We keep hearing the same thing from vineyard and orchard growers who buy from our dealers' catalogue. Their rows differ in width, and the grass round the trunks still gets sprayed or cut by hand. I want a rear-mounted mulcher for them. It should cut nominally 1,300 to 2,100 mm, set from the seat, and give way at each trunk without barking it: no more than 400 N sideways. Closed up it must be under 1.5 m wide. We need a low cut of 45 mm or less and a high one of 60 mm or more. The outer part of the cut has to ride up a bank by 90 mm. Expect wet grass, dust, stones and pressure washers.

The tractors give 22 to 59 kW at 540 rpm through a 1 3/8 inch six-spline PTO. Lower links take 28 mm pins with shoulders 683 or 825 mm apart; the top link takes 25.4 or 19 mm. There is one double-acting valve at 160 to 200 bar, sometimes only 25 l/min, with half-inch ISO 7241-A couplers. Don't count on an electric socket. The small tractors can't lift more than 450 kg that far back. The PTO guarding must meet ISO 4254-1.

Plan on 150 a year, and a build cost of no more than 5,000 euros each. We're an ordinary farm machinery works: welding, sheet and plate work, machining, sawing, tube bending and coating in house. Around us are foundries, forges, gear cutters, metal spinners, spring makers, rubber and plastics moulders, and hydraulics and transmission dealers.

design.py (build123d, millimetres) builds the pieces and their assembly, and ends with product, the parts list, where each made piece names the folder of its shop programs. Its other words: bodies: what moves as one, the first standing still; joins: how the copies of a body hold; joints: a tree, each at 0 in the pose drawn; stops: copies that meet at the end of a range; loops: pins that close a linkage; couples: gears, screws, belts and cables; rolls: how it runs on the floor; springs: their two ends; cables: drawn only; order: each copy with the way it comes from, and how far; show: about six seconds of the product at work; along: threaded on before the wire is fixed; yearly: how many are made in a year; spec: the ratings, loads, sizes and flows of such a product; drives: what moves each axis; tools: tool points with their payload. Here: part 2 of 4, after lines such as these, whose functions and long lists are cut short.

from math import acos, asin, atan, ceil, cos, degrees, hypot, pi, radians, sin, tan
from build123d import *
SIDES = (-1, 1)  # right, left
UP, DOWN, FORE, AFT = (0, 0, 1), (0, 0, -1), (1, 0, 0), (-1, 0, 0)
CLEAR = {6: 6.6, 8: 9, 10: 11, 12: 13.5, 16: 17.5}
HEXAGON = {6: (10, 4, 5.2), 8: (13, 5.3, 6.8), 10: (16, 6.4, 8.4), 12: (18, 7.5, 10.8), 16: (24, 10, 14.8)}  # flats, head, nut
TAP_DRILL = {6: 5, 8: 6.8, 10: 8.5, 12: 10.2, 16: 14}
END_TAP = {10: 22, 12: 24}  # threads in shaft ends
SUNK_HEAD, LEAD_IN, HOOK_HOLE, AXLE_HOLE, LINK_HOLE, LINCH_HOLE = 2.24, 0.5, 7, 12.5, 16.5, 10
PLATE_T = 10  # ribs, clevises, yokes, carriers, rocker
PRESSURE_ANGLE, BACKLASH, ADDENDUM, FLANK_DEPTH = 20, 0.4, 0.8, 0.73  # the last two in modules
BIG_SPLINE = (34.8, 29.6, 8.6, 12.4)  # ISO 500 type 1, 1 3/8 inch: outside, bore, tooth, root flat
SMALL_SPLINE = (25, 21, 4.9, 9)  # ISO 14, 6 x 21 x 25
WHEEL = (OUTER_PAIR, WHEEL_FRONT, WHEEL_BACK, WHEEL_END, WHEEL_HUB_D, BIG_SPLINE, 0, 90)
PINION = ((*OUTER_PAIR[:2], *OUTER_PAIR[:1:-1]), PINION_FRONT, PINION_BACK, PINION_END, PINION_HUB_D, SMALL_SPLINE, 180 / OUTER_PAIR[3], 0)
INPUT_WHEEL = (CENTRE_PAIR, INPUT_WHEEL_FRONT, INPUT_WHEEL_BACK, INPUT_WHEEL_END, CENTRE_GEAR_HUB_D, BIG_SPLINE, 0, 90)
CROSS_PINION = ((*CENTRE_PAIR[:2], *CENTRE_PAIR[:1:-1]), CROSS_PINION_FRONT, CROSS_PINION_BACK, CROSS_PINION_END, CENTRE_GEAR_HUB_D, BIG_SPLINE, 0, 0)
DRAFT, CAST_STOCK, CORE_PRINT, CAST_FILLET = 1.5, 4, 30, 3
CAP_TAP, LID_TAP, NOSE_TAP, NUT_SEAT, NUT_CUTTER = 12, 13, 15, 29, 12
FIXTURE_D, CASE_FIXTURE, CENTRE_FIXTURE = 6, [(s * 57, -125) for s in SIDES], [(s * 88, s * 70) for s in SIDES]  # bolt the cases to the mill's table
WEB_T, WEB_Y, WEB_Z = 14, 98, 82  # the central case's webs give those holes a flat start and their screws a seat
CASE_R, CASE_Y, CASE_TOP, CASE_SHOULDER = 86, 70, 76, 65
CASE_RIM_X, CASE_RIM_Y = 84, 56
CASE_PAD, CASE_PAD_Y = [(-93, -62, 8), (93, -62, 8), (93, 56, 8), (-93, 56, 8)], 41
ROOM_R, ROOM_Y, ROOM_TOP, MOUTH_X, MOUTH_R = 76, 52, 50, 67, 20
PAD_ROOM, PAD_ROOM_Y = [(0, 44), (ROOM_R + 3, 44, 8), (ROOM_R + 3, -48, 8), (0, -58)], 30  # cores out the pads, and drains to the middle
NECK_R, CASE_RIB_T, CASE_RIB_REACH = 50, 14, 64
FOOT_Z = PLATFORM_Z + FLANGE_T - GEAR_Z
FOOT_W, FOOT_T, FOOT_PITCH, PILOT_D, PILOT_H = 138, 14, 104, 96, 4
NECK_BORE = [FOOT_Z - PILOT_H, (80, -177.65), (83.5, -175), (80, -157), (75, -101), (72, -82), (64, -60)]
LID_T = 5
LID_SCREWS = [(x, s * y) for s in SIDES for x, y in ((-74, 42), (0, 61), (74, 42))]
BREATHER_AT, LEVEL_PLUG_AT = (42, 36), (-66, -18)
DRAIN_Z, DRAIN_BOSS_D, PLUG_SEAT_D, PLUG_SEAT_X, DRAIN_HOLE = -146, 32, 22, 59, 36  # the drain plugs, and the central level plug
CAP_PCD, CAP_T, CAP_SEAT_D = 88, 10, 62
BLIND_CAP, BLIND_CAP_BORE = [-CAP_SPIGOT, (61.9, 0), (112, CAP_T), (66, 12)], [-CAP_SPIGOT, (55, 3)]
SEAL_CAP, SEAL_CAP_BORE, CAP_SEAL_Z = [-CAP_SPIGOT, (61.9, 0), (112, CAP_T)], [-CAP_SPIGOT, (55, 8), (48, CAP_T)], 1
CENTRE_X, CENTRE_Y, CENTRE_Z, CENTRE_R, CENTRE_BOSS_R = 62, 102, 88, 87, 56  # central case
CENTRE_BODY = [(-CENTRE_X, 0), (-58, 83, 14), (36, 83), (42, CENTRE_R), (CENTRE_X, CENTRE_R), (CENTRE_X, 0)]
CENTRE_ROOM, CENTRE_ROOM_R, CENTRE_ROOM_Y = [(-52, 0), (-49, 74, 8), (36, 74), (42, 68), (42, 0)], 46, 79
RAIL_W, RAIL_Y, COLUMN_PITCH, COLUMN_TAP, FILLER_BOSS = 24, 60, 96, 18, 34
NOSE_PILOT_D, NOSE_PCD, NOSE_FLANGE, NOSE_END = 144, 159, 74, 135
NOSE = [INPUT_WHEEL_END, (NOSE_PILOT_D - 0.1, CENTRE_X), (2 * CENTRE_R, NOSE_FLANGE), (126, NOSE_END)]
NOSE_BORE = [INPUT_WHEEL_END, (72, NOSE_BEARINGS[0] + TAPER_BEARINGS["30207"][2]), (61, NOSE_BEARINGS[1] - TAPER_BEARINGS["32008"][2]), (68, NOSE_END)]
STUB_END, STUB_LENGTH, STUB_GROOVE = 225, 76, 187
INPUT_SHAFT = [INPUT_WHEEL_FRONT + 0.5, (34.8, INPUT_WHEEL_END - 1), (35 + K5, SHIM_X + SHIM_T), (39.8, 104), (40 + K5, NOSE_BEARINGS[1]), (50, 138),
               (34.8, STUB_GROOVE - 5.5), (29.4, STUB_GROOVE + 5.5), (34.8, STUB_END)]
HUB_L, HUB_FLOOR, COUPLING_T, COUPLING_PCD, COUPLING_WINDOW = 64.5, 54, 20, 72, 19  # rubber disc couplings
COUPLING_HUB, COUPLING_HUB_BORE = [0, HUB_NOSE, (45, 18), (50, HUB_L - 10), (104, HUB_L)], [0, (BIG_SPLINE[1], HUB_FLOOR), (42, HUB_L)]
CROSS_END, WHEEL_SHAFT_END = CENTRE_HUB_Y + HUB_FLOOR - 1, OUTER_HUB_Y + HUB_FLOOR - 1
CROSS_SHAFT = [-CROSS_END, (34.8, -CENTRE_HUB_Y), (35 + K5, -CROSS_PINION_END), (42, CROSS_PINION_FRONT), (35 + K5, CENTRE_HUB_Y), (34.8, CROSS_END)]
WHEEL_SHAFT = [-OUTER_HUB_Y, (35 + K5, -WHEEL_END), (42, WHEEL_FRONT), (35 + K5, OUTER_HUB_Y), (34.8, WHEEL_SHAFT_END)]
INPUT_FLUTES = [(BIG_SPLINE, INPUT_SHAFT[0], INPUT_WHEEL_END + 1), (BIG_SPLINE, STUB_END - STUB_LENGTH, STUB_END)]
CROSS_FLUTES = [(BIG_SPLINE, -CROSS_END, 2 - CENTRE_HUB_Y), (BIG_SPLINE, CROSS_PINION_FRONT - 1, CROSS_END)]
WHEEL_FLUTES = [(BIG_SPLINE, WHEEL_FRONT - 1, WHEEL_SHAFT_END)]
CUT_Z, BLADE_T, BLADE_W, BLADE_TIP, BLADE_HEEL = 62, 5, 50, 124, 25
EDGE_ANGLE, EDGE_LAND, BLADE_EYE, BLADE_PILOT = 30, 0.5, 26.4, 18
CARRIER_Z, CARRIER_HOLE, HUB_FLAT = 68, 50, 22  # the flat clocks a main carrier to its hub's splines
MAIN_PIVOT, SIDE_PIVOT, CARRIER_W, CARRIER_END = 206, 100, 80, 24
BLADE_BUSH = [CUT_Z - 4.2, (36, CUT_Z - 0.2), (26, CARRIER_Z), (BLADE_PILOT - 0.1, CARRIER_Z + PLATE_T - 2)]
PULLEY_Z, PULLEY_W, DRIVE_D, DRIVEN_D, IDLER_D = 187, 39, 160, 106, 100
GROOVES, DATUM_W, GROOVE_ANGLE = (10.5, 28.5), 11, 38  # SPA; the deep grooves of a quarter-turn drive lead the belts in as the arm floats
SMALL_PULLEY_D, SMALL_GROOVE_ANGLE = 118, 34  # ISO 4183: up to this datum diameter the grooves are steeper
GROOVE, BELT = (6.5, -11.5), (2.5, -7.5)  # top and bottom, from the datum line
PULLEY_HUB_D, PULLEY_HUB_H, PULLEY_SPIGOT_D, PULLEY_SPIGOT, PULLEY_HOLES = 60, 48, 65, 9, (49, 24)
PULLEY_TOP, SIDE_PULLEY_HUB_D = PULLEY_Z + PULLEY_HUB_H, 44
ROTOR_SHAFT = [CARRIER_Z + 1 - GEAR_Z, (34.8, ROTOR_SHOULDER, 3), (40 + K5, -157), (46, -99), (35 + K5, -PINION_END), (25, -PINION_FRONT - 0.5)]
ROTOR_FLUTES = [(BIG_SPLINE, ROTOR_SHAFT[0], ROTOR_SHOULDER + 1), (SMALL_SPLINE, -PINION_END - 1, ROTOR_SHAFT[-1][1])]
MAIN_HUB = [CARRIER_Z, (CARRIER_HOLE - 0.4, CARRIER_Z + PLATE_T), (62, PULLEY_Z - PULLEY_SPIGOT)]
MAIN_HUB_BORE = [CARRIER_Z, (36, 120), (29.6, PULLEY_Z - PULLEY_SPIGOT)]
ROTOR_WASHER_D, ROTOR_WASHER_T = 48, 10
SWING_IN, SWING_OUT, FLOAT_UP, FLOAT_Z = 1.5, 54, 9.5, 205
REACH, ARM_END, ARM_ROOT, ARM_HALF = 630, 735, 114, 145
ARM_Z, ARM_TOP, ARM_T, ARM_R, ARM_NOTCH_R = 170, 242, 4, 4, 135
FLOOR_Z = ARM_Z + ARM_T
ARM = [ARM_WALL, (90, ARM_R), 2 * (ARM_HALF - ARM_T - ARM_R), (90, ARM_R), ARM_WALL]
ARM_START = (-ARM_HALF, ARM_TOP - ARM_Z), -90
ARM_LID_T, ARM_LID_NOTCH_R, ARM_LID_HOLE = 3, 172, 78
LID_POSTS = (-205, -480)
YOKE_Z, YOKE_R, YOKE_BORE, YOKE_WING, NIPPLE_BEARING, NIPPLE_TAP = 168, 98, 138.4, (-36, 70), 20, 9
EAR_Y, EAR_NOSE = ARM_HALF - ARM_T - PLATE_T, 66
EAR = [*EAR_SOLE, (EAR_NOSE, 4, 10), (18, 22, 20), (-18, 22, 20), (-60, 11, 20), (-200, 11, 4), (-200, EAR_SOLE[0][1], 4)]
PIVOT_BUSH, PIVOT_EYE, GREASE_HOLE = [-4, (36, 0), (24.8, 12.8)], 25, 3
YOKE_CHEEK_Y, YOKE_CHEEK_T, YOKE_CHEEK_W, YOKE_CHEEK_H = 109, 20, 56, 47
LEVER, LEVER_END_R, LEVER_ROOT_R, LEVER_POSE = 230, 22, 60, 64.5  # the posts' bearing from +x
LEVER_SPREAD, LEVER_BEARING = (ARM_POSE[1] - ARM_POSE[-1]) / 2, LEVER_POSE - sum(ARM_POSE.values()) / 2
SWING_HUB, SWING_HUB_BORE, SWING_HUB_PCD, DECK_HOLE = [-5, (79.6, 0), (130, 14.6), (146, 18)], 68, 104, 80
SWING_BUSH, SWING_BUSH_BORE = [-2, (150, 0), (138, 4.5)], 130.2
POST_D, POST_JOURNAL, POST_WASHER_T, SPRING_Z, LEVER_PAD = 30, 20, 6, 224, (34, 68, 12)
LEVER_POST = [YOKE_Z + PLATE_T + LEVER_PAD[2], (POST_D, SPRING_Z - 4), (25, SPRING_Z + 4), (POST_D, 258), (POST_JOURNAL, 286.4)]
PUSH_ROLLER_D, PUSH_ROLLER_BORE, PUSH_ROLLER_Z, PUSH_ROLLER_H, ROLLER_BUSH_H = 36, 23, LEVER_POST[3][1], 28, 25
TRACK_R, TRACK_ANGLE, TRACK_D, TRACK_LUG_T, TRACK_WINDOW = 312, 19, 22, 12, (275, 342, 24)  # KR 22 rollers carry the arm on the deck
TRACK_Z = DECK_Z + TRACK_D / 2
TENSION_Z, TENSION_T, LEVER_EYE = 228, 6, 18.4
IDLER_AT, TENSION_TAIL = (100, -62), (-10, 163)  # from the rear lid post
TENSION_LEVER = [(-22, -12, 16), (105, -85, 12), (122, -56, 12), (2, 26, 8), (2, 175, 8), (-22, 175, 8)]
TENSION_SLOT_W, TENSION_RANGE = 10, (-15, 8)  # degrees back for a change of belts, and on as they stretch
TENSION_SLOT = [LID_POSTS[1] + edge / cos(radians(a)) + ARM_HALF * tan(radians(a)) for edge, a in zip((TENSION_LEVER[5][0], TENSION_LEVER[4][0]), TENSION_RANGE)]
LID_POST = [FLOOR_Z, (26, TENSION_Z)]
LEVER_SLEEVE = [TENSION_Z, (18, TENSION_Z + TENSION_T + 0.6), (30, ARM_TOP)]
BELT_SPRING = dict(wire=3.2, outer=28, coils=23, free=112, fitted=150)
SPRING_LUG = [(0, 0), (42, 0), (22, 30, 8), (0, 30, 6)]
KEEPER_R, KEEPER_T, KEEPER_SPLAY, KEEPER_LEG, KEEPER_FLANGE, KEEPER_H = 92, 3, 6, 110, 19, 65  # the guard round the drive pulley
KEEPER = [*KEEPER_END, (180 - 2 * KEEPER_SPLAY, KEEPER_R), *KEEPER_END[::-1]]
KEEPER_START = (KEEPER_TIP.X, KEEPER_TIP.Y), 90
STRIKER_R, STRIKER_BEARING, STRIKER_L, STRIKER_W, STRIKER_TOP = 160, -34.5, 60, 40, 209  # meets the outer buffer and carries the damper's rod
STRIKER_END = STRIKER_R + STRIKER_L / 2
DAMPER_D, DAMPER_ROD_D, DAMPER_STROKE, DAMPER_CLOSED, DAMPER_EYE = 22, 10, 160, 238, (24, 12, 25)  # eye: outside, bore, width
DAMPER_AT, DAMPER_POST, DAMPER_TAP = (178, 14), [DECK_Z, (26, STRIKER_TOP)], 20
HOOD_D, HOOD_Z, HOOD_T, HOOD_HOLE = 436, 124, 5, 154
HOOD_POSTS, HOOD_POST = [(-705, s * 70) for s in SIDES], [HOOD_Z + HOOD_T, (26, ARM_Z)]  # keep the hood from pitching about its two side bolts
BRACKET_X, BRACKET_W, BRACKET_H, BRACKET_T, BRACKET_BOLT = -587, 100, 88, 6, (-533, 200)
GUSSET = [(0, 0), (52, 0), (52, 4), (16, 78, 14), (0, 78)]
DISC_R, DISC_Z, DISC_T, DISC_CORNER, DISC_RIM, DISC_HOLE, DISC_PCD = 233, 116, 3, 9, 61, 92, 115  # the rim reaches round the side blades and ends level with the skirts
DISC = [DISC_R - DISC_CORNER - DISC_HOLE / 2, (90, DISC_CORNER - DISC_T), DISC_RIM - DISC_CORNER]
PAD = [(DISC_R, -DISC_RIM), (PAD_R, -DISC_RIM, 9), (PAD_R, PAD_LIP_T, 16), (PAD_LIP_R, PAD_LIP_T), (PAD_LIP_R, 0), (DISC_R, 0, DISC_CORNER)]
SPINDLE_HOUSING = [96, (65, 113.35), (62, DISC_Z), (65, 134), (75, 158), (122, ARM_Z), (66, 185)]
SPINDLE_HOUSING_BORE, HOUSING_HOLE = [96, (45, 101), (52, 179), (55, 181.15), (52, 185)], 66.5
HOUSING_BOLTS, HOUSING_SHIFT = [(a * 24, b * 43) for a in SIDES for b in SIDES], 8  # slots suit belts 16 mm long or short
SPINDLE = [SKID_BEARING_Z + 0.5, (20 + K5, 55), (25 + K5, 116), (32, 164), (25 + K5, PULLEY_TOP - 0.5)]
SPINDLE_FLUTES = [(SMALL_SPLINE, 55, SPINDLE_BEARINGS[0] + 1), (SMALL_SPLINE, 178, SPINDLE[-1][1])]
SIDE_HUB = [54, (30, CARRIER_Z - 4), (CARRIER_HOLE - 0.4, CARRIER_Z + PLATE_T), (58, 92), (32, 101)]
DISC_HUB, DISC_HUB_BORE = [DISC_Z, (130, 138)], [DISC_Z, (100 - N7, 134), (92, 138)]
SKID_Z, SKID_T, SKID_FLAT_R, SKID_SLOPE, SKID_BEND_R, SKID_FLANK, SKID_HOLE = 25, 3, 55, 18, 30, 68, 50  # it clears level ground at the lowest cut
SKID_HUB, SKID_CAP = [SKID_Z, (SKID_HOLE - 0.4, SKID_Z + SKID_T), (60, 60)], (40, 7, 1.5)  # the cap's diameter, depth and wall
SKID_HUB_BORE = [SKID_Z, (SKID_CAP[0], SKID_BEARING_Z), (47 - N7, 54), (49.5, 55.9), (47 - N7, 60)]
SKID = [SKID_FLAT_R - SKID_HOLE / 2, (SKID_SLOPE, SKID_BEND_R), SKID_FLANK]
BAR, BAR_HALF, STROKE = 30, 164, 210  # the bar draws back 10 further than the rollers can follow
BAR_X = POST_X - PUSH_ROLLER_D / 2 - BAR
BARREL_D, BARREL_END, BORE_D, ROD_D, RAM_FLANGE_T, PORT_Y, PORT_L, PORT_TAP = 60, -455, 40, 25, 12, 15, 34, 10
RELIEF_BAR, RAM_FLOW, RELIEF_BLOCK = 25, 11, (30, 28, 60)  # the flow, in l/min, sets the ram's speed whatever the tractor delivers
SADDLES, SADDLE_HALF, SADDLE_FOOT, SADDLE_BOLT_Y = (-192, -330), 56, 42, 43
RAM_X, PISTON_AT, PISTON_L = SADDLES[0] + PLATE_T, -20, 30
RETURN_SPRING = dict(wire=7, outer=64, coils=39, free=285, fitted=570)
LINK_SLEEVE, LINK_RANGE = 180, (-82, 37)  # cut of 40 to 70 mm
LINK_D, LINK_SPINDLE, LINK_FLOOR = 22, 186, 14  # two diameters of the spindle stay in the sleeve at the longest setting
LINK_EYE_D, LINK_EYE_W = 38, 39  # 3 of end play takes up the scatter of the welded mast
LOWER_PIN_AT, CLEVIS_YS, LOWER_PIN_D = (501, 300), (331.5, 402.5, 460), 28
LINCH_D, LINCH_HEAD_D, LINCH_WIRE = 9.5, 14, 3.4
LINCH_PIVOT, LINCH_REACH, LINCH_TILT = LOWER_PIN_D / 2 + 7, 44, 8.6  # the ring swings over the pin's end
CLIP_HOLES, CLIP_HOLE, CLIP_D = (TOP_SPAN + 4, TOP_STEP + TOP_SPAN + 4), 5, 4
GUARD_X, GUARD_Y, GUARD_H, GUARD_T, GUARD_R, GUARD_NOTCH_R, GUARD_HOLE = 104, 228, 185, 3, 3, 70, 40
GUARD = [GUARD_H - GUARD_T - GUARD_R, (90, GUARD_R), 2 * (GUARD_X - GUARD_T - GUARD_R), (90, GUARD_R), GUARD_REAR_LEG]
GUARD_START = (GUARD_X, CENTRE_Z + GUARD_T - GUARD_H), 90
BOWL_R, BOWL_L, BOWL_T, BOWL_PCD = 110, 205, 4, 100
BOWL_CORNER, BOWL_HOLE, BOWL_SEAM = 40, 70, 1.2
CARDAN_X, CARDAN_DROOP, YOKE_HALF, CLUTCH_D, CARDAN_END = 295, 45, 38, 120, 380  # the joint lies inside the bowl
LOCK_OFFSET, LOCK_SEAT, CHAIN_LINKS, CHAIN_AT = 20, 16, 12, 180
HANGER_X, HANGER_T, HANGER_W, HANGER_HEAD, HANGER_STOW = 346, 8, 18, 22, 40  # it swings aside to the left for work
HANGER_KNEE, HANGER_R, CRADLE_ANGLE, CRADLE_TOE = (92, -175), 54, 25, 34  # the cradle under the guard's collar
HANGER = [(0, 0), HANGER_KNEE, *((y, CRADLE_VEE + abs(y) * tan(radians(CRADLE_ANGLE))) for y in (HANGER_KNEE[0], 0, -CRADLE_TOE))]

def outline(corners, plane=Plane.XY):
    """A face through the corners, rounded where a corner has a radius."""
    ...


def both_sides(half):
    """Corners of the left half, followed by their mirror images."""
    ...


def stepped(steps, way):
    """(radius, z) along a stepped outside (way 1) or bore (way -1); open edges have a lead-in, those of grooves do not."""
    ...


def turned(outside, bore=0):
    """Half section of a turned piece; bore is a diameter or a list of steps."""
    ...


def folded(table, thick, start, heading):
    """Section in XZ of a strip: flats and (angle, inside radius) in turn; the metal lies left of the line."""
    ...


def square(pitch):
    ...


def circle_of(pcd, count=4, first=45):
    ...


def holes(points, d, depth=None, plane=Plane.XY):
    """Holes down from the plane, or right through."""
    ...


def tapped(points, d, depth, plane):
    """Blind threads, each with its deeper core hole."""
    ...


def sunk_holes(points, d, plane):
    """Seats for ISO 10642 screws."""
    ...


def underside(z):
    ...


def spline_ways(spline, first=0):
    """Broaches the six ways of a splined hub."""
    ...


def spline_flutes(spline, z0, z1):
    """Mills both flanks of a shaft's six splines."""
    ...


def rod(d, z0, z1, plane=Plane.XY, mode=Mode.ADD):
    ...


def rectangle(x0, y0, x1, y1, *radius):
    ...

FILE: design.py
def make_shaft_hanger():
    """Its two heels meet the arch, one as it hangs and one as it is stowed."""
    ridge = Vector(HANGER_HEAD * tan(radians(HANGER_STOW / 2)), HANGER_HEAD)
    heel = ridge + Vector(26, 0).rotate(Axis.Z, -HANGER_STOW)
    with BuildPart() as p:
        with BuildSketch():
            with BuildLine():
                FilletPolyline(*HANGER, radius=HANGER_R)
            trace(line_width=HANGER_W)
            add(outline([(-HANGER_HEAD, HANGER_HEAD, 2), (ridge.X, ridge.Y, 40), (heel.X, heel.Y, 2), (20, -30), (8, -30), (-HANGER_HEAD, -4, 15)]))
        extrude(amount=HANGER_T)
        holes([(0, 0)], AXLE_HOLE)
    return p.part


def make_hanger_lug():
    with BuildPart() as p:
        extrude(outline([(-18, -18, 16), (18, -18, 16), (18, HANGER_HEAD), (-18, HANGER_HEAD)]), HANGER_T)
        holes([(0, 0)], AXLE_HOLE)
    return p.part


# ---- Gearboxes

def drafted(face, half):
    """A cast block that tapers both ways from the parting plane."""
    extrude(face, half, both=True, taper=DRAFT)


def case_outside(stock=0):
    """The outer gear case as moulded, parted at y = 0, with that stock on its machined faces."""
    top, sole = CASE_TOP + stock, FOOT_Z - stock
    with BuildPart() as p:
        rod(2 * NECK_R, sole - 2 * PILOT_H, 0)
        extrude(outline(rectangle(-CASE_R, sole - PILOT_H - 0.5, CASE_R, top), Plane.XZ), CASE_Y, both=True, taper=DRAFT, mode=Mode.INTERSECT)
        with BuildSketch(Plane.XZ):
            Circle(CASE_R)
            add(outline(rectangle(-CASE_SHOULDER, 0, CASE_SHOULDER, top)))
            add(outline(rectangle(-CASE_R, top, CASE_R, 2 * CASE_R)), mode=Mode.SUBTRACT)
        extrude(amount=CASE_Y + stock, both=True, taper=DRAFT)
        drafted(outline(rectangle(-CASE_RIM_X, 0, CASE_RIM_X, top), Plane.XZ), CASE_RIM_Y)
        drafted(outline(CASE_PAD, Plane.XZ), CASE_PAD_Y)
        drafted(outline(rectangle(-FOOT_W / 2, sole, FOOT_W / 2, FOOT_Z + FOOT_T + 3, 3), Plane.XZ), FOOT_W / 2)
        drafted(outline(rectangle(-CASE_RIB_T / 2, FOOT_Z, CASE_RIB_T / 2, 0), Plane.XZ), CASE_RIB_REACH)
        drafted(outline(rectangle(-CASE_RIB_REACH, FOOT_Z, CASE_RIB_REACH, 0), Plane.XZ), CASE_RIB_T / 2)
        fillet([e for e in p.edges() if e.length > NECK_R and abs(hypot(e.center().X, e.center().Y) - NECK_R) < 0.1 and abs((e % 0.5).Z) > 0.99], CAST_FILLET)
        with BuildSketch(Plane.ZX), Locations((DRAIN_Z, 0)):
            Circle(DRAIN_BOSS_D / 2)
        extrude(amount=CASE_RIB_REACH + 2, taper=DRAFT)
    return p.part


def case_room():
    """What the core leaves hollow in the outer gear case."""
    with BuildPart() as p:
        rod(2 * ROOM_R, -ROOM_Y, ROOM_Y, Plane.XZ)
        split(bisect_by=Plane.XY.offset(ROOM_TOP), keep=Keep.BOTTOM)
        for face in (Plane.XZ, Plane.XZ.rotated((0, 0, 180))):
            drafted(outline(PAD_ROOM, face), PAD_ROOM_Y)
        extrude(outline(rectangle(-MOUTH_X, -ROOM_Y, MOUTH_X, ROOM_Y, MOUTH_R)), CASE_TOP + CORE_PRINT)
        rod(NECK_BORE[6][0], NECK_BORE[4][1], 0)
        rod(NECK_BORE[4][0], NECK_BORE[0] - CORE_PRINT, NECK_BORE[4][1])
    return p.part


def make_outer_gear_case():
    with BuildPart() as p:
        add(case_outside(CAST_STOCK))
        extrude(outline(rectangle(-2 * CASE_R, FOOT_Z, 2 * CASE_R, CASE_TOP), Plane.XZ), CASE_Y, both=True, mode=Mode.INTERSECT)
        rod(PILOT_D, FOOT_Z - PILOT_H, FOOT_Z)
        add(case_room(), mode=Mode.SUBTRACT)
        for z0, (d, z1) in zip([NECK_BORE[0], *(z for _, z in NECK_BORE[1:])], NECK_BORE[1:]):
            rod(d, z0, z1, mode=Mode.SUBTRACT)
        holes([(0, 0)], CAP_SEAT_D, plane=Plane.XZ)
        for face in (Plane.XZ, Plane.ZX):
            tapped(circle_of(CAP_PCD), 8, CAP_TAP, face.offset(CASE_Y))
        holes(CASE_FIXTURE, FIXTURE_D, plane=Plane.XZ)
        holes([LEVEL_PLUG_AT], 10, CASE_Y, Plane.XZ.offset(CASE_Y))
        for d, depth in ((PLUG_SEAT_D, CASE_Y - CASE_RIB_REACH), (10, CASE_Y)):
            holes([(DRAIN_Z, 0)], d, depth, Plane.ZX.offset(CASE_Y))
        tapped(LID_SCREWS, 6, LID_TAP, Plane.XY.offset(CASE_TOP))
        holes(square(FOOT_PITCH), CLEAR[12], 2 * FOOT_T, underside(FOOT_Z))
        with BuildSketch(*[Plane.XZ.offset(s * FOOT_W / 2) for s in SIDES]), Locations(*[(s * FOOT_W / 2, FOOT_Z + FOOT_T + NUT_CUTTER / 2) for s in SIDES]):
            SlotCenterToCenter(2 * NUT_SEAT, NUT_CUTTER)  # seats for the nuts
        extrude(amount=NUT_SEAT, both=True, mode=Mode.SUBTRACT)
    return p.part


def centre_outside(stock=0):
    """The central gear case as moulded, parted at y = 0, with that stock on its machined faces."""
    with BuildPart() as p:
        revolve(outline([*CENTRE_BODY[:-2], (2 * CENTRE_X, CENTRE_R), (2 * CENTRE_X, 0)]), Axis.X)
        extrude(outline(rectangle(-2 * CENTRE_X, -2 * CENTRE_R, CENTRE_X + stock + 1, 2 * CENTRE_R), Plane.XZ), CENTRE_Y, both=True, taper=DRAFT, mode=Mode.INTERSECT)
        with BuildSketch(Plane.XZ):
            Circle(CENTRE_BOSS_R + 3)
        extrude(amount=CENTRE_Y + stock, both=True, taper=DRAFT)
        for x, half in ((-COLUMN_PITCH / 2, RAIL_Y), (0, FILLER_BOSS / 2), (COLUMN_PITCH / 2, RAIL_Y)):
            wide = RAIL_W if x else FILLER_BOSS
            drafted(outline(rectangle(x - wide / 2, -CENTRE_Z - stock, x + wide / 2, CENTRE_Z + stock), Plane.XZ), half)
        drafted(outline(rectangle(-WEB_T / 2, -WEB_Z, WEB_T / 2, WEB_Z), Plane.XZ), WEB_Y)
    return p.part


def centre_room():
    with BuildPart() as p:
        revolve(outline(CENTRE_ROOM), Axis.X)
        rod(2 * CENTRE_ROOM_R, -CENTRE_ROOM_Y, CENTRE_ROOM_Y, Plane.XZ)
        rod(NOSE_PILOT_D - 5, 0, CENTRE_X + 2 * CORE_PRINT, Plane.YZ)
    return p.part


def make_centre_gear_case():
    with BuildPart() as p:
        add(centre_outside(CAST_STOCK))
        with Locations((-CENTRE_X, 0, 0)):
            Box(4 * CENTRE_X, 2 * CENTRE_Y, 2 * CENTRE_Z, mode=Mode.INTERSECT)
        add(centre_room(), mode=Mode.SUBTRACT)
        holes([(0, 0)], NOSE_PILOT_D, CENTRE_X, Plane.YZ.offset(CENTRE_X))
        tapped(circle_of(NOSE_PCD, 6, 30), 8, NOSE_TAP, Plane.YZ.offset(CENTRE_X))
        holes([(0, 0)], CAP_SEAT_D, plane=Plane.XZ)
        for face in (Plane.XZ, Plane.ZX):
            tapped(circle_of(CAP_PCD), 8, CAP_TAP, face.offset(CENTRE_Y))
        for face in (Plane.XY.offset(CENTRE_Z), underside(-CENTRE_Z)):
            tapped(square(COLUMN_PITCH), 10, COLUMN_TAP, face)
        holes(CENTRE_FIXTURE, FIXTURE_D, plane=Plane.YZ)
        holes([(0, 0)], 16, CENTRE_Z, Plane.XY.offset(CENTRE_Z))
        holes([(0, 0)], 10, CENTRE_Z, underside(-CENTRE_Z))
        for d, depth in ((PLUG_SEAT_D, CENTRE_X - PLUG_SEAT_X), (10, CENTRE_X)):
            holes([(0, 0)], d, depth, Plane((-CENTRE_X, 0, LEVEL_PLUG_AT[1]), z_dir=AFT))
    return p.part


def make_case_lid():
    quarter = [(CASE_RIM_X - 1, CASE_RIM_Y, 6), (CASE_SHOULDER - 2, CASE_RIM_Y, 4), (CASE_SHOULDER - 2, CASE_Y, 4)]
    with BuildPart() as p:
        extrude(outline(both_sides(quarter + [(-x, y, r) for x, y, r in reversed(quarter)])), LID_T)
        holes(LID_SCREWS, CLEAR[6])
        holes([BREATHER_AT], 10)
    return p.part


def make_blind_cap():
    with BuildPart() as p:
        revolve(turned(BLIND_CAP, BLIND_CAP_BORE), Axis.Z)
        sunk_holes(circle_of(CAP_PCD), 8, Plane.XY.offset(CAP_T))
    return p.part


def make_seal_cap():
    with BuildPart() as p:
        revolve(turned(SEAL_CAP, SEAL_CAP_BORE), Axis.Z)
        sunk_holes(circle_of(CAP_PCD), 8, Plane.XY.offset(CAP_T))
    return p.part


def make_input_nose():
    with BuildPart() as p:
        revolve(turned(NOSE, NOSE_BORE), Axis.Z)
        holes(circle_of(NOSE_PCD, 6, 30), CLEAR[8])
        tapped(circle_of(BOWL_PCD), 8, NOSE_TAP, Plane.XY.offset(NOSE_END))
    return p.part


def pitch_cone(mesh):
    """Half angle and length of a gear's pitch cone, and the share of that length at which its teeth begin."""
    module, face, teeth, mate = mesh
    length = module / 2 * hypot(teeth, mate)
    return atan(teeth / mate), length, 1 - face / length


def gap_flank(mesh):
    """One side of a tooth gap at the large end, from root to tip: x is half its width, y the height over the pitch cone."""
    (module, _, teeth, _), (pitch, length, _) = mesh, pitch_cone(mesh)
    base, working = asin(sin(pitch) * cos(radians(PRESSURE_ANGLE))), FLANK_DEPTH * module

    def involute(cone):
        return acos(cos(cone) / cos(base)) / sin(base) - acos(tan(base) / tan(cone))

    def point(height):
        cone = pitch + height / length
        half = (pi + BACKLASH / module) / (2 * teeth) + involute(cone) - involute(pitch)
        out, side, along = sin(cone) * cos(half), sin(cone) * sin(half), cos(cone)
        return Vector(side, out * cos(pitch) - along * sin(pitch)) * (length / (out * sin(pitch) + along * cos(pitch)))

    depth = min(working, 0.9 * length * (pitch - base))
    edges = [Edge.make_three_point_arc(point(-depth), point(1), point(ADDENDUM * module + 1.2))]
    if depth < working:
        edges.insert(0, Edge.make_line(edges[0] @ 0 - (edges[0] % 0) * (working - depth), edges[0] @ 0))
    foot, slope = edges[0] @ 0, edges[0] % 0
    radius = foot.X / slope.Y
    centre = Vector(0, foot.Y + radius * slope.X)
    return [Edge.make_three_point_arc(centre - Vector(0, radius), centre + Vector(0, -radius).rotate(Axis.Z, 30), foot), *edges]


def gap_plane(mesh):
    """Where gap_flank lies on a gear whose apex is the origin and whose hub points to -z."""
    pitch, length, _ = pitch_cone(mesh)
    ray = Vector(sin(pitch), 0, -cos(pitch))
    return Plane(ray * length, (0, 1, 0), ray)


def gear_blank(mesh, front, back, end, hub_d, spline):
    """Half section (r, z): inner cone, tip cone, back cone and hub."""
    plane, small, bore = gap_plane(mesh), pitch_cone(mesh)[2], spline[1] / 2
    tip = plane.from_local_coords((0, ADDENDUM * mesh[0]))
    toe, heel = (tip.X * size - (z + tip.Z * size) * plane.y_dir.X / plane.y_dir.Z for size, z in ((small, front), (1, back)))
    return [(toe, -front), (tip.X * small, tip.Z * small), (tip.X, tip.Z), (heel, -back), *stepped([-end, (hub_d, -back), (2 * heel, 0)], 1)[2::-1],
            *stepped([-end, (2 * bore, -front)], -1)]


def bevel_gear(mesh, front, back, end, hub_d, spline, first_gap, first_way):
    flank = gap_flank(mesh)
    other = [e.mirror(Plane.YZ) for e in flank]
    gap = gap_plane(mesh) * Wire([*flank, Edge.make_line(flank[-1] @ 1, other[-1] @ 1), *other[::-1]])
    cutter = Solid.make_loft([gap.transform_geometry(Matrix([[f, 0, 0, 0], [0, f, 0, 0], [0, 0, f, 0]])) for f in (pitch_cone(mesh)[2] - 0.03, 1.03)], ruled=True)
    with BuildPart() as p:
        revolve(outline(gear_blank(mesh, front, back, end, hub_d, spline), Plane.XZ), Axis.Z)
        spline_ways(spline, first_way)
        with PolarLocations(0, mesh[2], first_gap):
            add(cutter, mode=Mode.SUBTRACT)
    return p.part


def make_bevel_wheel():
    return bevel_gear(*WHEEL)


def make_bevel_pinion():
    return bevel_gear(*PINION)


def make_input_wheel():
    return bevel_gear(*INPUT_WHEEL)


def make_cross_pinion():
    return bevel_gear(*CROSS_PINION)


def make_input_shaft():
    with BuildPart() as p:
        revolve(turned(INPUT_SHAFT), Axis.Z)
        for flutes in INPUT_FLUTES:
            spline_flutes(*flutes)
        tapped([(0, 0)], 10, END_TAP[10], underside(INPUT_SHAFT[0]))
    return p.part


def make_cross_shaft():
    with BuildPart() as p:
        revolve(turned(CROSS_SHAFT), Axis.Z)
        for flutes in CROSS_FLUTES:
            spline_flutes(*flutes)
        for end in (Plane.XY.offset(CROSS_END), underside(-CROSS_END)):
            tapped([(0, 0)], 10, END_TAP[10], end)
    return p.part


def make_wheel_shaft():
    with BuildPart() as p:
        revolve(turned(WHEEL_SHAFT), Axis.Z)
        for flutes in WHEEL_FLUTES:
            spline_flutes(*flutes)
        tapped([(0, 0)], 10, END_TAP[10], Plane.XY.offset(WHEEL_SHAFT_END))
    return p.part


def make_rotor_shaft():
    with BuildPart() as p:
        revolve(turned(ROTOR_SHAFT), Axis.Z)
        for flutes in ROTOR_FLUTES:
            spline_flutes(*flutes)
        tapped([(0, 0)], 10, END_TAP[10], Plane.XY.offset(ROTOR_SHAFT[-1][1]))
        tapped([(0, 0)], 12, END_TAP[12], underside(ROTOR_SHAFT[0]))
    return p.part


def make_coupling_hub():
    with BuildPart() as p:
        revolve(turned(COUPLING_HUB, COUPLING_HUB_BORE), Axis.Z)
        spline_ways(BIG_SPLINE)
        holes(circle_of(COUPLING_PCD, 3, 0), 10)
        holes(circle_of(COUPLING_PCD, 3, 60), COUPLING_WINDOW)
    return p.part


def make_shaft_guard():
    with BuildPart() as p:
        extrude(folded(GUARD, GUARD_T, *GUARD_START), GUARD_Y, both=True)
        holes(square(COLUMN_PITCH), CLEAR[10])
        holes([(0, 0)], GUARD_HOLE)
        holes([(0, 0)], DRAIN_HOLE, 2 * GUARD_T, Plane((-GUARD_X, 0, LEVEL_PLUG_AT[1]), z_dir=AFT))  # reaches the level plug
        with BuildSketch(Plane.YZ), Locations((0, -GUARD_H / 2)):
            SlotCenterToCenter(GUARD_H, 2 * GUARD_NOTCH_R, rotation=90)
        extrude(amount=2 * GUARD_X, mode=Mode.SUBTRACT)
    return p.part


# ---- Rotors

def vee(datum, z, heights, angle=GROOVE_ANGLE):
    """An SPA section about that datum radius."""
    return outline([(datum + h, z + e * (DATUM_W / 2 + h * tan(radians(angle / 2)))) for e in SIDES for h in heights[::e]], Plane.XZ)


def rim(datum_d):
    return datum_d + 2 * GROOVE[0]


def cut_grooves(datum_d):
    angle = GROOVE_ANGLE if datum_d > SMALL_PULLEY_D else SMALL_GROOVE_ANGLE
    for z in GROOVES:
        revolve(vee(datum_d / 2, z, GROOVE, angle), Axis.Z, mode=Mode.SUBTRACT)


def make_drive_pulley():
    """Its spigot stands in the swing hub and keeps it on the axis until the rotor shaft enters."""
    with BuildPart() as p:
        revolve(turned([-PULLEY_SPIGOT, (PULLEY_SPIGOT_D, 0), (rim(DRIVE_D), PULLEY_W), (PULLEY_HUB_D, PULLEY_HUB_H)], BIG_SPLINE[1]), Axis.Z)
        cut_grooves(DRIVE_D)
        spline_ways(BIG_SPLINE)
        holes(circle_of(2 * PULLEY_HOLES[0], 6, 0), PULLEY_HOLES[1])
    return p.part


def make_side_pulley():
    with BuildPart() as p:
        revolve(turned([SPINDLE_HOUSING_BORE[2][1] - PULLEY_Z, (32, 0), (rim(DRIVEN_D), PULLEY_W), (SIDE_PULLEY_HUB_D, PULLEY_HUB_H)], SMALL_SPLINE[1]), Axis.Z)
        cut_grooves(DRIVEN_D)
        spline_ways(SMALL_SPLINE)
    return p.part

def carrier(pivot, flat=CARRIER_HOLE):
    end = pivot + CARRIER_END
    with BuildPart() as p:
        extrude(outline(both_sides([(end, BLADE_W / 2, 15), (0, CARRIER_W / 2 + 2, 100), (-end, BLADE_W / 2, 15)])), PLATE_T)
        with BuildSketch():
            Circle(CARRIER_HOLE / 2)
            add(outline(rectangle(-CARRIER_HOLE, -CARRIER_HOLE, flat, CARRIER_HOLE)), mode=Mode.INTERSECT)
        extrude(amount=PLATE_T, mode=Mode.SUBTRACT)
        holes([(s * pivot, 0) for s in SIDES], BLADE_PILOT)
    return p.part


def make_main_carrier():
    return carrier(MAIN_PIVOT, HUB_FLAT + 0.2)


def make_side_carrier():
    return carrier(SIDE_PIVOT)


def make_main_hub():
    with BuildPart() as p:
        revolve(turned(MAIN_HUB, MAIN_HUB_BORE), Axis.Z)
        spline_ways(BIG_SPLINE)
        extrude(outline(rectangle(HUB_FLAT, -CARRIER_HOLE, CARRIER_HOLE, CARRIER_HOLE), Plane.XY.offset(CARRIER_Z)), PLATE_T, mode=Mode.SUBTRACT)
    return p.part


def make_rotor_washer():
    with BuildPart() as p:
        revolve(turned([0, (ROTOR_WASHER_D, ROTOR_WASHER_T)], AXLE_HOLE), Axis.Z)
    return p.part


def make_side_hub():
    with BuildPart() as p:
        revolve(turned(SIDE_HUB, SMALL_SPLINE[1]), Axis.Z)
        spline_ways(SMALL_SPLINE)
    return p.part


def make_blade():
    """Both long edges are bevelled, so one blade suits either sense of rotation; the tip is round about the eye, so it reaches no further when it lags."""
    run = (BLADE_T - EDGE_LAND) / tan(radians(EDGE_ANGLE))
    section = [(s * y, z) for s in SIDES for y, z in [(BLADE_W / 2, 0), (BLADE_W / 2, EDGE_LAND), (BLADE_W / 2 - run, BLADE_T)][::s]]
    with BuildPart() as p:
        extrude(outline(section, Plane.YZ.offset(-BLADE_HEEL)), BLADE_HEEL + BLADE_TIP + 1)
        rod(2 * BLADE_TIP, 0, BLADE_T, mode=Mode.INTERSECT)
        holes([(0, 0)], BLADE_EYE)
    return p.part


def make_blade_bush():
    with BuildPart() as p:
        revolve(turned(BLADE_BUSH, AXLE_HOLE), Axis.Z)
    return p.part


# ---- Swing yokes and ram

def make_swing_hub():
    with BuildPart() as p:
        revolve(turned(SWING_HUB, SWING_HUB_BORE), Axis.Z)
        holes(circle_of(SWING_HUB_PCD), 10)
    return p.part


def make_swing_bush():
    with BuildPart() as p:
        revolve(turned(SWING_BUSH, SWING_BUSH_BORE), Axis.Z)
    return p.part


def make_yoke_plate():
    """Drawn for the right arm; the left one is the same plate turned over. Its grease way opens between the two swing bushes."""
    half, out = STRIKER_W / 2, Vector(FORE).rotate(Axis.Z, NIPPLE_BEARING)
    with BuildPart() as p:
        with BuildSketch() as plan:
            Circle(YOKE_R)
            add(outline(rectangle(YOKE_WING[0], -EAR_Y - PLATE_T, YOKE_WING[1], EAR_Y + PLATE_T, 5)))
            RectangleRounded(LEVER + LEVER_END_R, 2 * (LEVER * sin(radians(LEVER_SPREAD)) + LEVER_END_R), 20, rotation=LEVER_BEARING, align=(Align.MIN, Align.CENTER))
            add(outline([(0, -YOKE_R), (STRIKER_END + 4, -half - 4, 4), (STRIKER_END + 4, half, 4), (0, half)]).rotate(Axis.Z, STRIKER_BEARING))
            fillet(plan.vertices().sort_by_distance((YOKE_WING[1] / 2, EAR_Y + PLATE_T, 0))[0], LEVER_ROOT_R)  # where the lever leaves the wing
        extrude(amount=PLATE_T)
        holes([(0, 0)], YOKE_BORE)
        holes([tuple(Vector(LEVER, 0).rotate(Axis.Z, LEVER_BEARING + s * LEVER_SPREAD))[:2] for s in SIDES], CLEAR[12])
        for d, depth in ((6, NIPPLE_TAP), (TAP_DRILL[6], YOKE_R)):
            holes([(0, 0)], d, depth, Plane(out * YOKE_R + Vector(0, 0, PLATE_T / 2), z_dir=out))
    return p.part


def make_striker():
    with BuildPart() as p:
        extrude(outline(rectangle(-STRIKER_L / 2, -STRIKER_W / 2, STRIKER_L / 2, STRIKER_W / 2)), STRIKER_TOP - YOKE_Z - PLATE_T)
        tapped([(0, 0)], 10, DAMPER_TAP, Plane.XY.offset(STRIKER_TOP - YOKE_Z - PLATE_T))
    return p.part


def make_pulley_guard():
    """Keeps fingers from the drive pulley; it stands closer to the rim than a belt is thick, so no belt can jump off."""
    with BuildPart() as p:
        extrude(folded(KEEPER, KEEPER_T, *KEEPER_START), KEEPER_H / 2, both=True)
    return p.part


def make_yoke_cheek():
    with BuildPart() as p:
        foot = YOKE_Z + PLATE_T - FLOAT_Z
        extrude(outline([(-YOKE_CHEEK_W / 2, foot), (YOKE_CHEEK_W / 2, foot), (YOKE_CHEEK_W / 2, foot + YOKE_CHEEK_H, 8), (-YOKE_CHEEK_W / 2, foot + YOKE_CHEEK_H, 8)]), YOKE_CHEEK_T)
        holes([(0, 0)], 16)
    return p.part


def make_lever_pad():
    """Its two threads set how far the ram draws this arm in."""
    with BuildPart() as p:
        with BuildSketch():
            RectangleRounded(*LEVER_PAD[:2], 14)
        extrude(amount=LEVER_PAD[2])
        holes([(0, s * LEVER * sin(radians(LEVER_SPREAD))) for s in SIDES], 12)
    return p.part


def make_lever_post():
    """One long bolt clamps it to the pad; the return spring's hook swivels in its groove."""
    with BuildPart() as p:
        revolve(turned(LEVER_POST, AXLE_HOLE), Axis.Z)
    return p.part


def make_push_roller():
    with BuildPart() as p:
        revolve(turned([0, (PUSH_ROLLER_D, PUSH_ROLLER_H)], PUSH_ROLLER_BORE), Axis.Z)
    return p.part


def make_push_bar():
    with BuildPart() as p:
        with BuildSketch():
            RectangleRounded(BAR, BAR, 2)
        extrude(amount=BAR_HALF, both=True)
        holes([(0, 0)], CLEAR[12], plane=Plane.YZ)
    return p.part


# ---- Arms and side heads

def make_arm_body():
    """Both flanks have the tension lever's slot, so one body suits either side."""
    with BuildPart() as p:
        extrude(Pos(0, ARM_ROOT, 0) * folded(ARM, ARM_T, *ARM_START), ARM_END - ARM_ROOT, dir=(0, 1, 0))
        with BuildSketch():
            Circle(ARM_NOTCH_R)
            for points, d in (([(0, 0)], HOUSING_HOLE), (HOUSING_BOLTS, CLEAR[10])):
                with Locations(*[(y, REACH - x) for x, y in points]):
                    SlotCenterToCenter(2 * HOUSING_SHIFT, d, rotation=90)
            for s in SIDES:
                add(outline(rectangle(-TRACK_WINDOW[2] / 2, TRACK_WINDOW[0], TRACK_WINDOW[2] / 2, TRACK_WINDOW[1], 3)).rotate(Axis.Z, s * TRACK_ANGLE))
        extrude(amount=ARM_T, mode=Mode.SUBTRACT)
        holes([(y, -x) for x, y in HOOD_POSTS], CLEAR[10])
        holes([(-BRACKET_BOLT[0], BRACKET_BOLT[1] - ARM_Z)], CLEAR[12], plane=Plane.YZ)
        with BuildSketch(Plane.YZ), Locations((-sum(TENSION_SLOT) / 2, TENSION_Z + TENSION_T / 2 - ARM_Z)):
            RectangleRounded(TENSION_SLOT[1] - TENSION_SLOT[0], TENSION_SLOT_W, 2)
        extrude(amount=2 * ARM_HALF, both=True, mode=Mode.SUBTRACT)
    return p.part


def make_arm_end():
    half, corner = ARM_HALF - ARM_T, ARM_R + 1
    with BuildPart() as p:
        extrude(outline([(-half, 0, corner), (half, 0, corner), (half, ARM_TOP - FLOOR_Z), (-half, ARM_TOP - FLOOR_Z)]), ARM_T)
    return p.part


def make_arm_ear():
    with BuildPart() as p:
        extrude(outline(EAR), PLATE_T)
        holes([(0, 0)], PIVOT_EYE)
    return p.part


def make_track_lug():
    """Its tongue sits in the floor's window, and its shoulders set the roller's height."""
    tongue, floor = TRACK_WINDOW[2] / 2 - 0.4, FLOOR_Z - TRACK_Z
    half = [(tongue, -9, 3), (tongue, floor), (20, floor), (20, 12, 4)]
    with BuildPart() as p:
        extrude(outline(half + [(-c[0], *c[1:]) for c in reversed(half)]), TRACK_LUG_T)
        holes([(0, 0)], 10.1)
    return p.part


def make_arm_lid():
    with BuildPart() as p:
        extrude(outline(rectangle(-ARM_END, -ARM_HALF, -ARM_ROOT, ARM_HALF, 4)), ARM_LID_T)
        holes([(0, 0)], 2 * ARM_LID_NOTCH_R)
        holes([(-REACH, 0)], ARM_LID_HOLE)
        holes([(x, 0) for x in LID_POSTS], CLEAR[10])
    return p.part


def make_lid_post():
    with BuildPart() as p:
        revolve(turned(LID_POST), Axis.Z)
        tapped([(0, 0)], 10, END_TAP[10], Plane.XY.offset(TENSION_Z))
    return p.part


def make_tension_lever():
    with BuildPart() as p:
        extrude(outline(TENSION_LEVER), TENSION_T)
        holes([(0, 0)], LEVER_EYE)
        holes([IDLER_AT], CLEAR[10])
        holes([TENSION_TAIL], HOOK_HOLE)
    return p.part


def make_post_sleeve():
    """Tops each lid post; on the rear one it is the tension lever's pivot."""
    with BuildPart() as p:
        revolve(turned(LEVER_SLEEVE, 10.2), Axis.Z)
    return p.part


def make_anchor_lug():
    with BuildPart() as p:
        extrude(outline(SPRING_LUG), TENSION_T)
        holes([(10, TENSION_TAIL[1] - ARM_HALF)], HOOK_HOLE)
    return p.part


def coil(spring):
    with BuildPart() as p:
        rod(spring["outer"], 0, spring["fitted"])
        Hole(spring["outer"] / 2 - spring["wire"])
    return p.part


def make_belt_spring():
    return coil(BELT_SPRING)


def make_return_spring():
    return coil(RETURN_SPRING)


def make_hood():
    with BuildPart() as p:
        rod(HOOD_D, 0, HOOD_T)
        Hole(HOOD_HOLE / 2)
    return p.part


def make_hood_bracket():
    with BuildPart() as p:
        extrude(outline([(0, 0), (BRACKET_W, 0), (BRACKET_W, BRACKET_H, 6), (0, BRACKET_H, 6)]), BRACKET_T)
        holes([(BRACKET_BOLT[0] - BRACKET_X, BRACKET_BOLT[1] - HOOD_Z - HOOD_T)], CLEAR[12])
    return p.part


def make_hood_gusset():
    with BuildPart() as p:
        extrude(outline(GUSSET), BRACKET_T)
    return p.part


def make_hood_post():
    with BuildPart() as p:
        revolve(turned(HOOD_POST), Axis.Z)
        tapped([(0, 0)], 10, END_TAP[10], Plane.XY.offset(ARM_Z))
    return p.part


def make_spindle_housing():
    with BuildPart() as p:
        revolve(turned(SPINDLE_HOUSING, SPINDLE_HOUSING_BORE), Axis.Z)
        holes(HOUSING_BOLTS, 10)
    return p.part


def make_side_spindle():
    with BuildPart() as p:
        revolve(turned(SPINDLE), Axis.Z)
        for flutes in SPINDLE_FLUTES:
            spline_flutes(*flutes)
        for end in (Plane.XY.offset(SPINDLE[-1][1]), underside(SPINDLE[0])):
            tapped([(0, 0)], 10, END_TAP[10], end)
    return p.part


def make_disc_hub():
    with BuildPart() as p:
        revolve(turned(DISC_HUB, DISC_HUB_BORE), Axis.Z)
        holes(circle_of(DISC_PCD), 8)
    return p.part


def make_guard_disc():
    """Drawn as it is spun, rim up."""
    with BuildPart() as p:
        revolve(folded(DISC, DISC_T, (DISC_HOLE / 2, 0), 0), Axis.Z)
        holes(circle_of(DISC_PCD), CLEAR[8])
    return p.part


def make_rim_pad():
    with BuildPart() as p:
        revolve(outline(PAD, Plane.XZ), Axis.Z)
    return p.part


def make_skid_dish():
    with BuildPart() as p:
        revolve(folded(SKID, SKID_T, (SKID_HOLE / 2, 0), 0), Axis.Z)
    return p.part


def make_skid_hub():
    with BuildPart() as p:
        revolve(turned(SKID_HUB, SKID_HUB_BORE), Axis.Z)
    return p.part


# ---- Bought parts

def hexagon(flats, z0, z1, mode=Mode.ADD):
    extrude(outline(circle_of(flats / cos(pi / 6), 6, 0), Plane.XY.offset(z0)), z1 - z0, mode=mode)


def hex_bolt(d, length):
    flats, head, _ = HEXAGON[d]
    with BuildPart() as p:
        hexagon(flats, 0, head)
        revolve(outline([(0, 0), (flats / 2 + 1.7 * head, 0), (flats / 2 - 0.3, head), (0, head)], Plane.XZ), Axis.Z, mode=Mode.INTERSECT)
        rod(d, -length, 0)
    return p.part


def nipple_head(plane):
    """The ball end of a DIN 71412 grease nipple."""
    revolve(plane * outline([(0, 0), (2.4, 0), (2.4, 2.5), (3.25, 4.5, 1.5), (2, 8), (0, 8)], Plane.XZ), Axis(plane.origin, plane.z_dir))


def grease_bolt(d, length):
    # Drilled along and across from its nipple to the middle of the pivot bush
    with BuildPart() as p:
        add(hex_bolt(d, length))
        nipple_head(Plane.XY.offset(HEXAGON[d][1]))
    return p.part


def angled_nipple():
    with BuildPart() as p:
        rod(6, -5.5, 0)
        hexagon(9, 0, 11)
        nipple_head(Plane((0, 1.5, 9), FORE, (0, 1, 1)))
    return p.part


def shoulder_screw(d, shoulder, length):
    with BuildPart() as p:
        rod(d, -1.6 * d, 0)
        rod(shoulder, 0, length)
        rod(1.5 * shoulder, length, length + 9)
        hexagon(shoulder / 2, length + 4, length + 9, Mode.SUBTRACT)
    return p.part


def socket_screw(d, length, head, key):
    with BuildPart() as p:
        rod(head, 0, d)
        rod(d, -length, 0)
        hexagon(key, 0.45 * d, d, Mode.SUBTRACT)
    return p.part


def button_screw(d, length, key):
    with BuildPart() as p:
        revolve(outline([(0, 0), (0.875 * d, 0), (0.875 * d, 0.55 * d, 0.45 * d), (0, 0.55 * d)], Plane.XZ), Axis.Z)
        rod(d, -length, 0)
        hexagon(key, 0.2 * d, d, Mode.SUBTRACT)
    return p.part


def sunk_screw(d, length, key):
    rim = SUNK_HEAD * d / 2
    with BuildPart() as p:
        revolve(outline([(0, 0), (rim, 0), (d / 2, d / 2 - rim), (d / 2, -length), (0, -length)], Plane.XZ), Axis.Z)
        hexagon(key, -0.4 * d, 0, Mode.SUBTRACT)
    return p.part


def lock_nut(d):
    flats, _, high = HEXAGON[d]
    with BuildPart() as p:
        hexagon(flats, 0, high)
        with Locations((0, 0, high + 0.15 * d)):
            Cone(0.47 * flats, 0.4 * flats, 0.3 * d)
        Hole(d / 2)
    return p.part


def flange_nut(d):
    flats = HEXAGON[d][0]
    with BuildPart() as p:
        hexagon(flats, 0, d)
        revolve(outline([(0, 0), (flats / 2 + 4, 0), (flats / 2 + 4, 1.8), (flats / 2 - 1, 4), (0, 4)], Plane.XZ), Axis.Z)
        Hole(d / 2)
    return p.part


def ring(bore, outside, thick):
    with BuildPart() as p:
        rod(outside, 0, thick)
        Hole(bore / 2)
    return p.part


def circlip(bore, outside, thick):
    with BuildPart() as p:
        revolve(outline(rectangle(bore / 2, 0, outside / 2, thick), Plane.XZ), Axis.Z, 335)
    return p.part


def shaft_seal(bore, outside, wide):
    with BuildPart() as p:
        add(ring(bore, outside, wide))
        add(ring(bore + 4, outside - 4, wide - 2), mode=Mode.SUBTRACT)
    return p.part


def dust_cap(d, deep, wall):
    with BuildPart() as p:
        revolve(turned([0, (d + 0.08, deep)]), Axis.Z)
        rod(d - 2 * wall, wall, deep, mode=Mode.SUBTRACT)
    return p.part


def inner_ring(bore, outside, wide):
    with BuildPart() as p:
        revolve(turned([0, (bore + 0.3 * (outside - bore), wide)], bore), Axis.Z)
    return p.part


def outer_ring(bore, outside, wide):
    """With its balls, cage and recessed seals."""
    land = bore + 0.72 * (outside - bore)
    with BuildPart() as p:
        revolve(turned([0, (outside, wide)], bore + 0.3 * (outside - bore) + 0.1), Axis.Z)
        rod(land, 0, 0.8, mode=Mode.SUBTRACT)
        rod(land, wide - 0.8, wide, mode=Mode.SUBTRACT)
    return p.part


def taper_raceway(bore, outside, wide, cup):
    """(radius, z) at both ends of a taper bearing's cup; the back of the cone lies at z = 0."""
    return [(bore / 2 + share * (outside - bore), z) for share, z in ((0.45, wide - cup), (0.35, wide))]


def taper_cone(bore, outside, wide, cone, cup):
    """With its rollers and cage."""
    (big, z0), (small, z1) = taper_raceway(bore, outside, wide, cup)
    rib, tip = bore / 2 + 0.2 * (outside - bore), small + (big - small) * (z1 - cone + 1) / cup
    with BuildPart() as p:
        revolve(outline([*stepped([0, (bore, cone)], -1), (rib, cone), (rib, cone - 1), (tip - 0.05, cone - 1), (big - 0.05, z0), (rib + 2, 2), (rib + 2, 0)], Plane.XZ), Axis.Z)
    return p.part


def taper_cup(bore, outside, wide, cone, cup):
    with BuildPart() as p:
        revolve(outline([*stepped([wide - cup, (outside, wide)], 1), *taper_raceway(bore, outside, wide, cup)[::-1]], Plane.XZ), Axis.Z)
    return p.part


def stud_pad(d, high, stud):
    """A rubber buffer on an M8 stud."""
    with BuildPart() as p:
        rod(d, 0, high)
        rod(8, -stud, 0)
    return p.part


def track_stud():
    with BuildPart() as p:
        for d, z0, z1 in ((10, -22.8, 0), (17, 0, 0.5), (13, 0.5, 12.7), (17, 12.7, 13.2)):
            rod(d, z0, z1)
        hexagon(5, 9, 14, Mode.SUBTRACT)
    return p.part


def track_roller():
    with BuildPart() as p:
        revolve(turned([0.6, (TRACK_D, 12.6)], 13.1), Axis.Z)
    return p.part


def thin_nut(d):
    with BuildPart() as p:
        hexagon(HEXAGON[d][0], 0, d / 2)
        Hole(d / 2)
    return p.part


def breather():
    with BuildPart() as p:
        rod(10, -LID_T, 0)
        hexagon(14, 0, 6)
        revolve(outline([(0, 6), (9, 6), (9, 20, 4), (0, 20)], Plane.XZ), Axis.Z)
    return p.part


def coupling_disc():
    with BuildPart() as p:
        add(ring(34, COUPLING_HUB[-1][0], COUPLING_T))
        holes(circle_of(COUPLING_PCD, 6, 0), 10.2)
    return p.part


def v_belt():
    """Round both pulleys, and round the idler that lifts its slack inner run from inside."""
    wheels = [(Vector(0, 0), DRIVE_D / 2), (Vector(-REACH, 0), DRIVEN_D / 2), (Vector(LID_POSTS[1], 0) + Vector(*IDLER_AT), IDLER_D / 2)]
    runs = []
    for (a, ra), (b, rb) in zip(wheels, wheels[1:] + wheels[:1]):
        out = (b - a).normalized().rotate(Axis.Z, -degrees(acos((ra - rb) / (b - a).length)))
        runs.append((a + out * ra, b + out * rb, out))
    with BuildPart() as p:
        with BuildLine() as datum:
            for (start, end, _), following in zip(runs, runs[1:] + runs[:1]):
                Line(start, end)
                TangentArc(end, following[0], tangent=end - start)
        start, _, out = runs[0]
        sweep(Plane(start, out, UP) * vee(0, 0, BELT), datum.wire())
    return p.part


def idler_axle():
    with BuildPart() as p:
        revolve(turned([0, (26, 3), (20, PULLEY_W - 3), (26, TENSION_Z - PULLEY_Z)], 10), Axis.Z)
    return p.part


def idler_roller():
    with BuildPart() as p:
        revolve(turned([0, (rim(IDLER_D), PULLEY_W)], [0, (27, 3.1), (20.1, PULLEY_W - 3.1), (27, PULLEY_W)]), Axis.Z)
        cut_grooves(IDLER_D)
    return p.part


def cylinder_barrel():
    """Along z from the back of its flange; both ports are in the rear cap, with the valves beside them. The check valves lock the arms in for the road."""
    end = BARREL_END - RAM_X
    with BuildPart() as p:
        revolve(outline([(0, end), (BARREL_D / 2, end, 4), (BARREL_D / 2, 0), (0, 0)], Plane.XZ), Axis.Z)
        extrude(outline(rectangle(-SADDLE_HALF, -32, SADDLE_HALF, 32, 12)), RAM_FLANGE_T)
        with Locations((BARREL_D / 2 + 10, 0, end + 40)):
            Box(*RELIEF_BLOCK)
        holes([(s * SADDLE_BOLT_Y, 0) for s in SIDES], CLEAR[10])
        rod(BORE_D, PISTON_AT - PISTON_L - STROKE, PISTON_AT, mode=Mode.SUBTRACT)
        rod(ROD_D + 0.1, PISTON_AT, RAM_FLANGE_T, mode=Mode.SUBTRACT)
        holes([(s * PORT_Y, 0) for s in SIDES], 12, PORT_TAP + 1.5, underside(end))
    return p.part


def hose_fitting():
    with BuildPart() as p:
        rod(12, 1 - PORT_TAP, 0)
        hexagon(17, 0, 9)
        revolve(turned([9, (13, 12), (17, PORT_L)]), Axis.Z)
    return p.part


def cylinder_rod():
    with BuildPart() as p:
        rod(BORE_D - 0.1, PISTON_AT - PISTON_L, PISTON_AT)
        rod(ROD_D, PISTON_AT, BAR_X - RAM_X)
        holes([(0, 0)], 12, 25, Plane.XY.offset(BAR_X - RAM_X))
    return p.part


def damper_eye():
    outside, bore, wide = DAMPER_EYE
    rod(outside, 0.2 - wide / 2, wide / 2 - 0.2, Plane.XZ)
    holes([(0, 0)], bore + 0.1, plane=Plane.XZ)


def damper_barrel():
    """Along z from its eye."""
    mouth = DAMPER_CLOSED - 16
    with BuildPart() as p:
        rod(DAMPER_ROD_D + 4, 0, 16)
        revolve(turned([16, (DAMPER_D, mouth, 2)]), Axis.Z)
        damper_eye()
        rod(DAMPER_D - 4, mouth - 24 - DAMPER_STROKE, mouth - 14, mode=Mode.SUBTRACT)
        rod(DAMPER_ROD_D + 0.1, mouth - 14, mouth, mode=Mode.SUBTRACT)
    return p.part


def damper_rod():
    with BuildPart() as p:
        rod(DAMPER_ROD_D, 0, DAMPER_STROKE + 30)
        rod(DAMPER_D - 4.1, DAMPER_STROKE + 30, DAMPER_STROKE + 40)
        damper_eye()
    return p.part


def link_sleeve():
    """The height link's front eye and threaded sleeve, along z from the eye."""
    with BuildPart() as p:
        rod(LINK_EYE_D, -LINK_EYE_W / 2, LINK_EYE_W / 2, Plane.XZ)
        revolve(outline([(0, 0), (15, 0), (15, 36), (18, 60), (18, LINK_SLEEVE - 24), (15, LINK_SLEEVE), (0, LINK_SLEEVE)], Plane.XZ), Axis.Z)
        hexagon(32, 26, 36)
        rod(LINK_D + 0.2, LINK_FLOOR, LINK_SLEEVE, mode=Mode.SUBTRACT)
        holes([(0, 0)], 16.2, plane=Plane.XZ)
    return p.part


def link_spindle():
    with BuildPart() as p:
        rod(LINK_EYE_D, -LINK_EYE_W / 2, LINK_EYE_W / 2, Plane.XZ)
        rod(LINK_D, 0, LINK_SPINDLE)
        holes([(0, 0)], 16.2, plane=Plane.XZ)
    return p.part


def linch_pin():
    with BuildPart() as p:
        rod(LINCH_D, -LOWER_PIN_D / 2, 31, Plane.XZ)
        rod(LINCH_HEAD_D, -LINCH_PIVOT - 5, -LOWER_PIN_D / 2, Plane.XZ)
        holes([(LINCH_PIVOT, 0)], LINCH_WIRE + 0.1, plane=Plane.YZ)
    return p.part


def linch_ring():
    """Snapped down over the hitch pin's end."""
    with BuildPart() as p:
        with BuildLine(Plane.XY.shift_origin((0, LINCH_PIVOT, 0)).rotated((-LINCH_TILT, 0, 0))):
            FilletPolyline((0, 0), (28, 0), (28, -LINCH_REACH), (-28, -LINCH_REACH), (-28, 0), (-1, 0), radius=21)
        with BuildSketch(Plane.YZ), Locations((LINCH_PIVOT, 0)):
            Circle(LINCH_WIRE / 2)
        sweep()
    return p.part


def r_clip():
    """Its straight leg passes through the pin, and the bowed one springs round it."""
    with BuildPart() as p:
        with BuildLine():
            leg = Line((0, -30), (0, 36))
            eye = JernArc(leg @ 1, leg % 1, 10, -180)
            FilletPolyline(eye @ 1, (20, 28), (7, 16), (17.6, 0), (7, -16), (18, -28), radius=4)
        with BuildSketch(Plane.XZ.offset(30)):
            Circle(CLIP_D / 2)
        sweep()
    return p.part


def input_bowl():
    """Blow moulded: one seam runs round its shoulder, and one along the parting."""
    section = folded([BOWL_R - BOWL_CORNER - BOWL_HOLE / 2, (90, BOWL_CORNER - BOWL_T), BOWL_L - BOWL_CORNER], BOWL_T, (BOWL_HOLE / 2, 0), 0)
    with BuildPart() as p:
        revolve(section, Axis.Z)
        revolve(outline(rectangle(BOWL_R - 1, BOWL_CORNER + 4, BOWL_R + BOWL_SEAM, BOWL_CORNER + 7), Plane.XZ), Axis.Z)
        with Locations(*[(0, s * BOWL_R, (BOWL_L + BOWL_CORNER) / 2) for s in SIDES]):
            Box(2 * BOWL_SEAM, 2 * BOWL_SEAM, BOWL_L - BOWL_CORNER - 10)
        holes(circle_of(BOWL_PCD), CLEAR[8])
        holes([(-LOCK_OFFSET, STUB_GROOVE - NOSE_END)], 24, 30, Plane.YZ.offset(BOWL_R + 2 * BOWL_SEAM))  # reaches the clutch's lock screw
    return p.part


def cardan_fork():
    """The yoke of a universal joint: its trunnions lie along y, its hub toward +z."""
    gap = YOKE_HALF - 10
    extrude(outline([(-13, -13, 12), (13, -13, 12), (13, 64), (-13, 64)], Plane.XZ), YOKE_HALF, both=True)
    extrude(outline([(-gap, -20), (gap, -20), (gap, 50, 12), (-gap, 50, 12)], Plane.YZ), 20, both=True, mode=Mode.SUBTRACT)
    holes([(0, 0)], 16.1, plane=Plane.XZ)


def cardan_clutch():
    """Yoke, overload clutch and freewheel, built round a splined hub with a lock bolt."""
    mouth, floor = CARDAN_X - STUB_END + STUB_LENGTH - 2, CARDAN_X - STUB_END - 1
    with BuildPart() as p:
        revolve(turned([floor, (CLUTCH_D, mouth - 5), (70, mouth)], BIG_SPLINE[1]), Axis.Z)
        spline_ways(BIG_SPLINE, 90)
        rod(CLUTCH_D - 1, floor - 5, floor)
        cardan_fork()
        holes([(LOCK_OFFSET, CARDAN_X - STUB_GROOVE)], 10, plane=Plane.YZ)
        holes([(LOCK_OFFSET, CARDAN_X - STUB_GROOVE)], 17, CLUTCH_D / 2, Plane.YZ.offset(LOCK_SEAT + CLUTCH_D / 2))
    return p.part
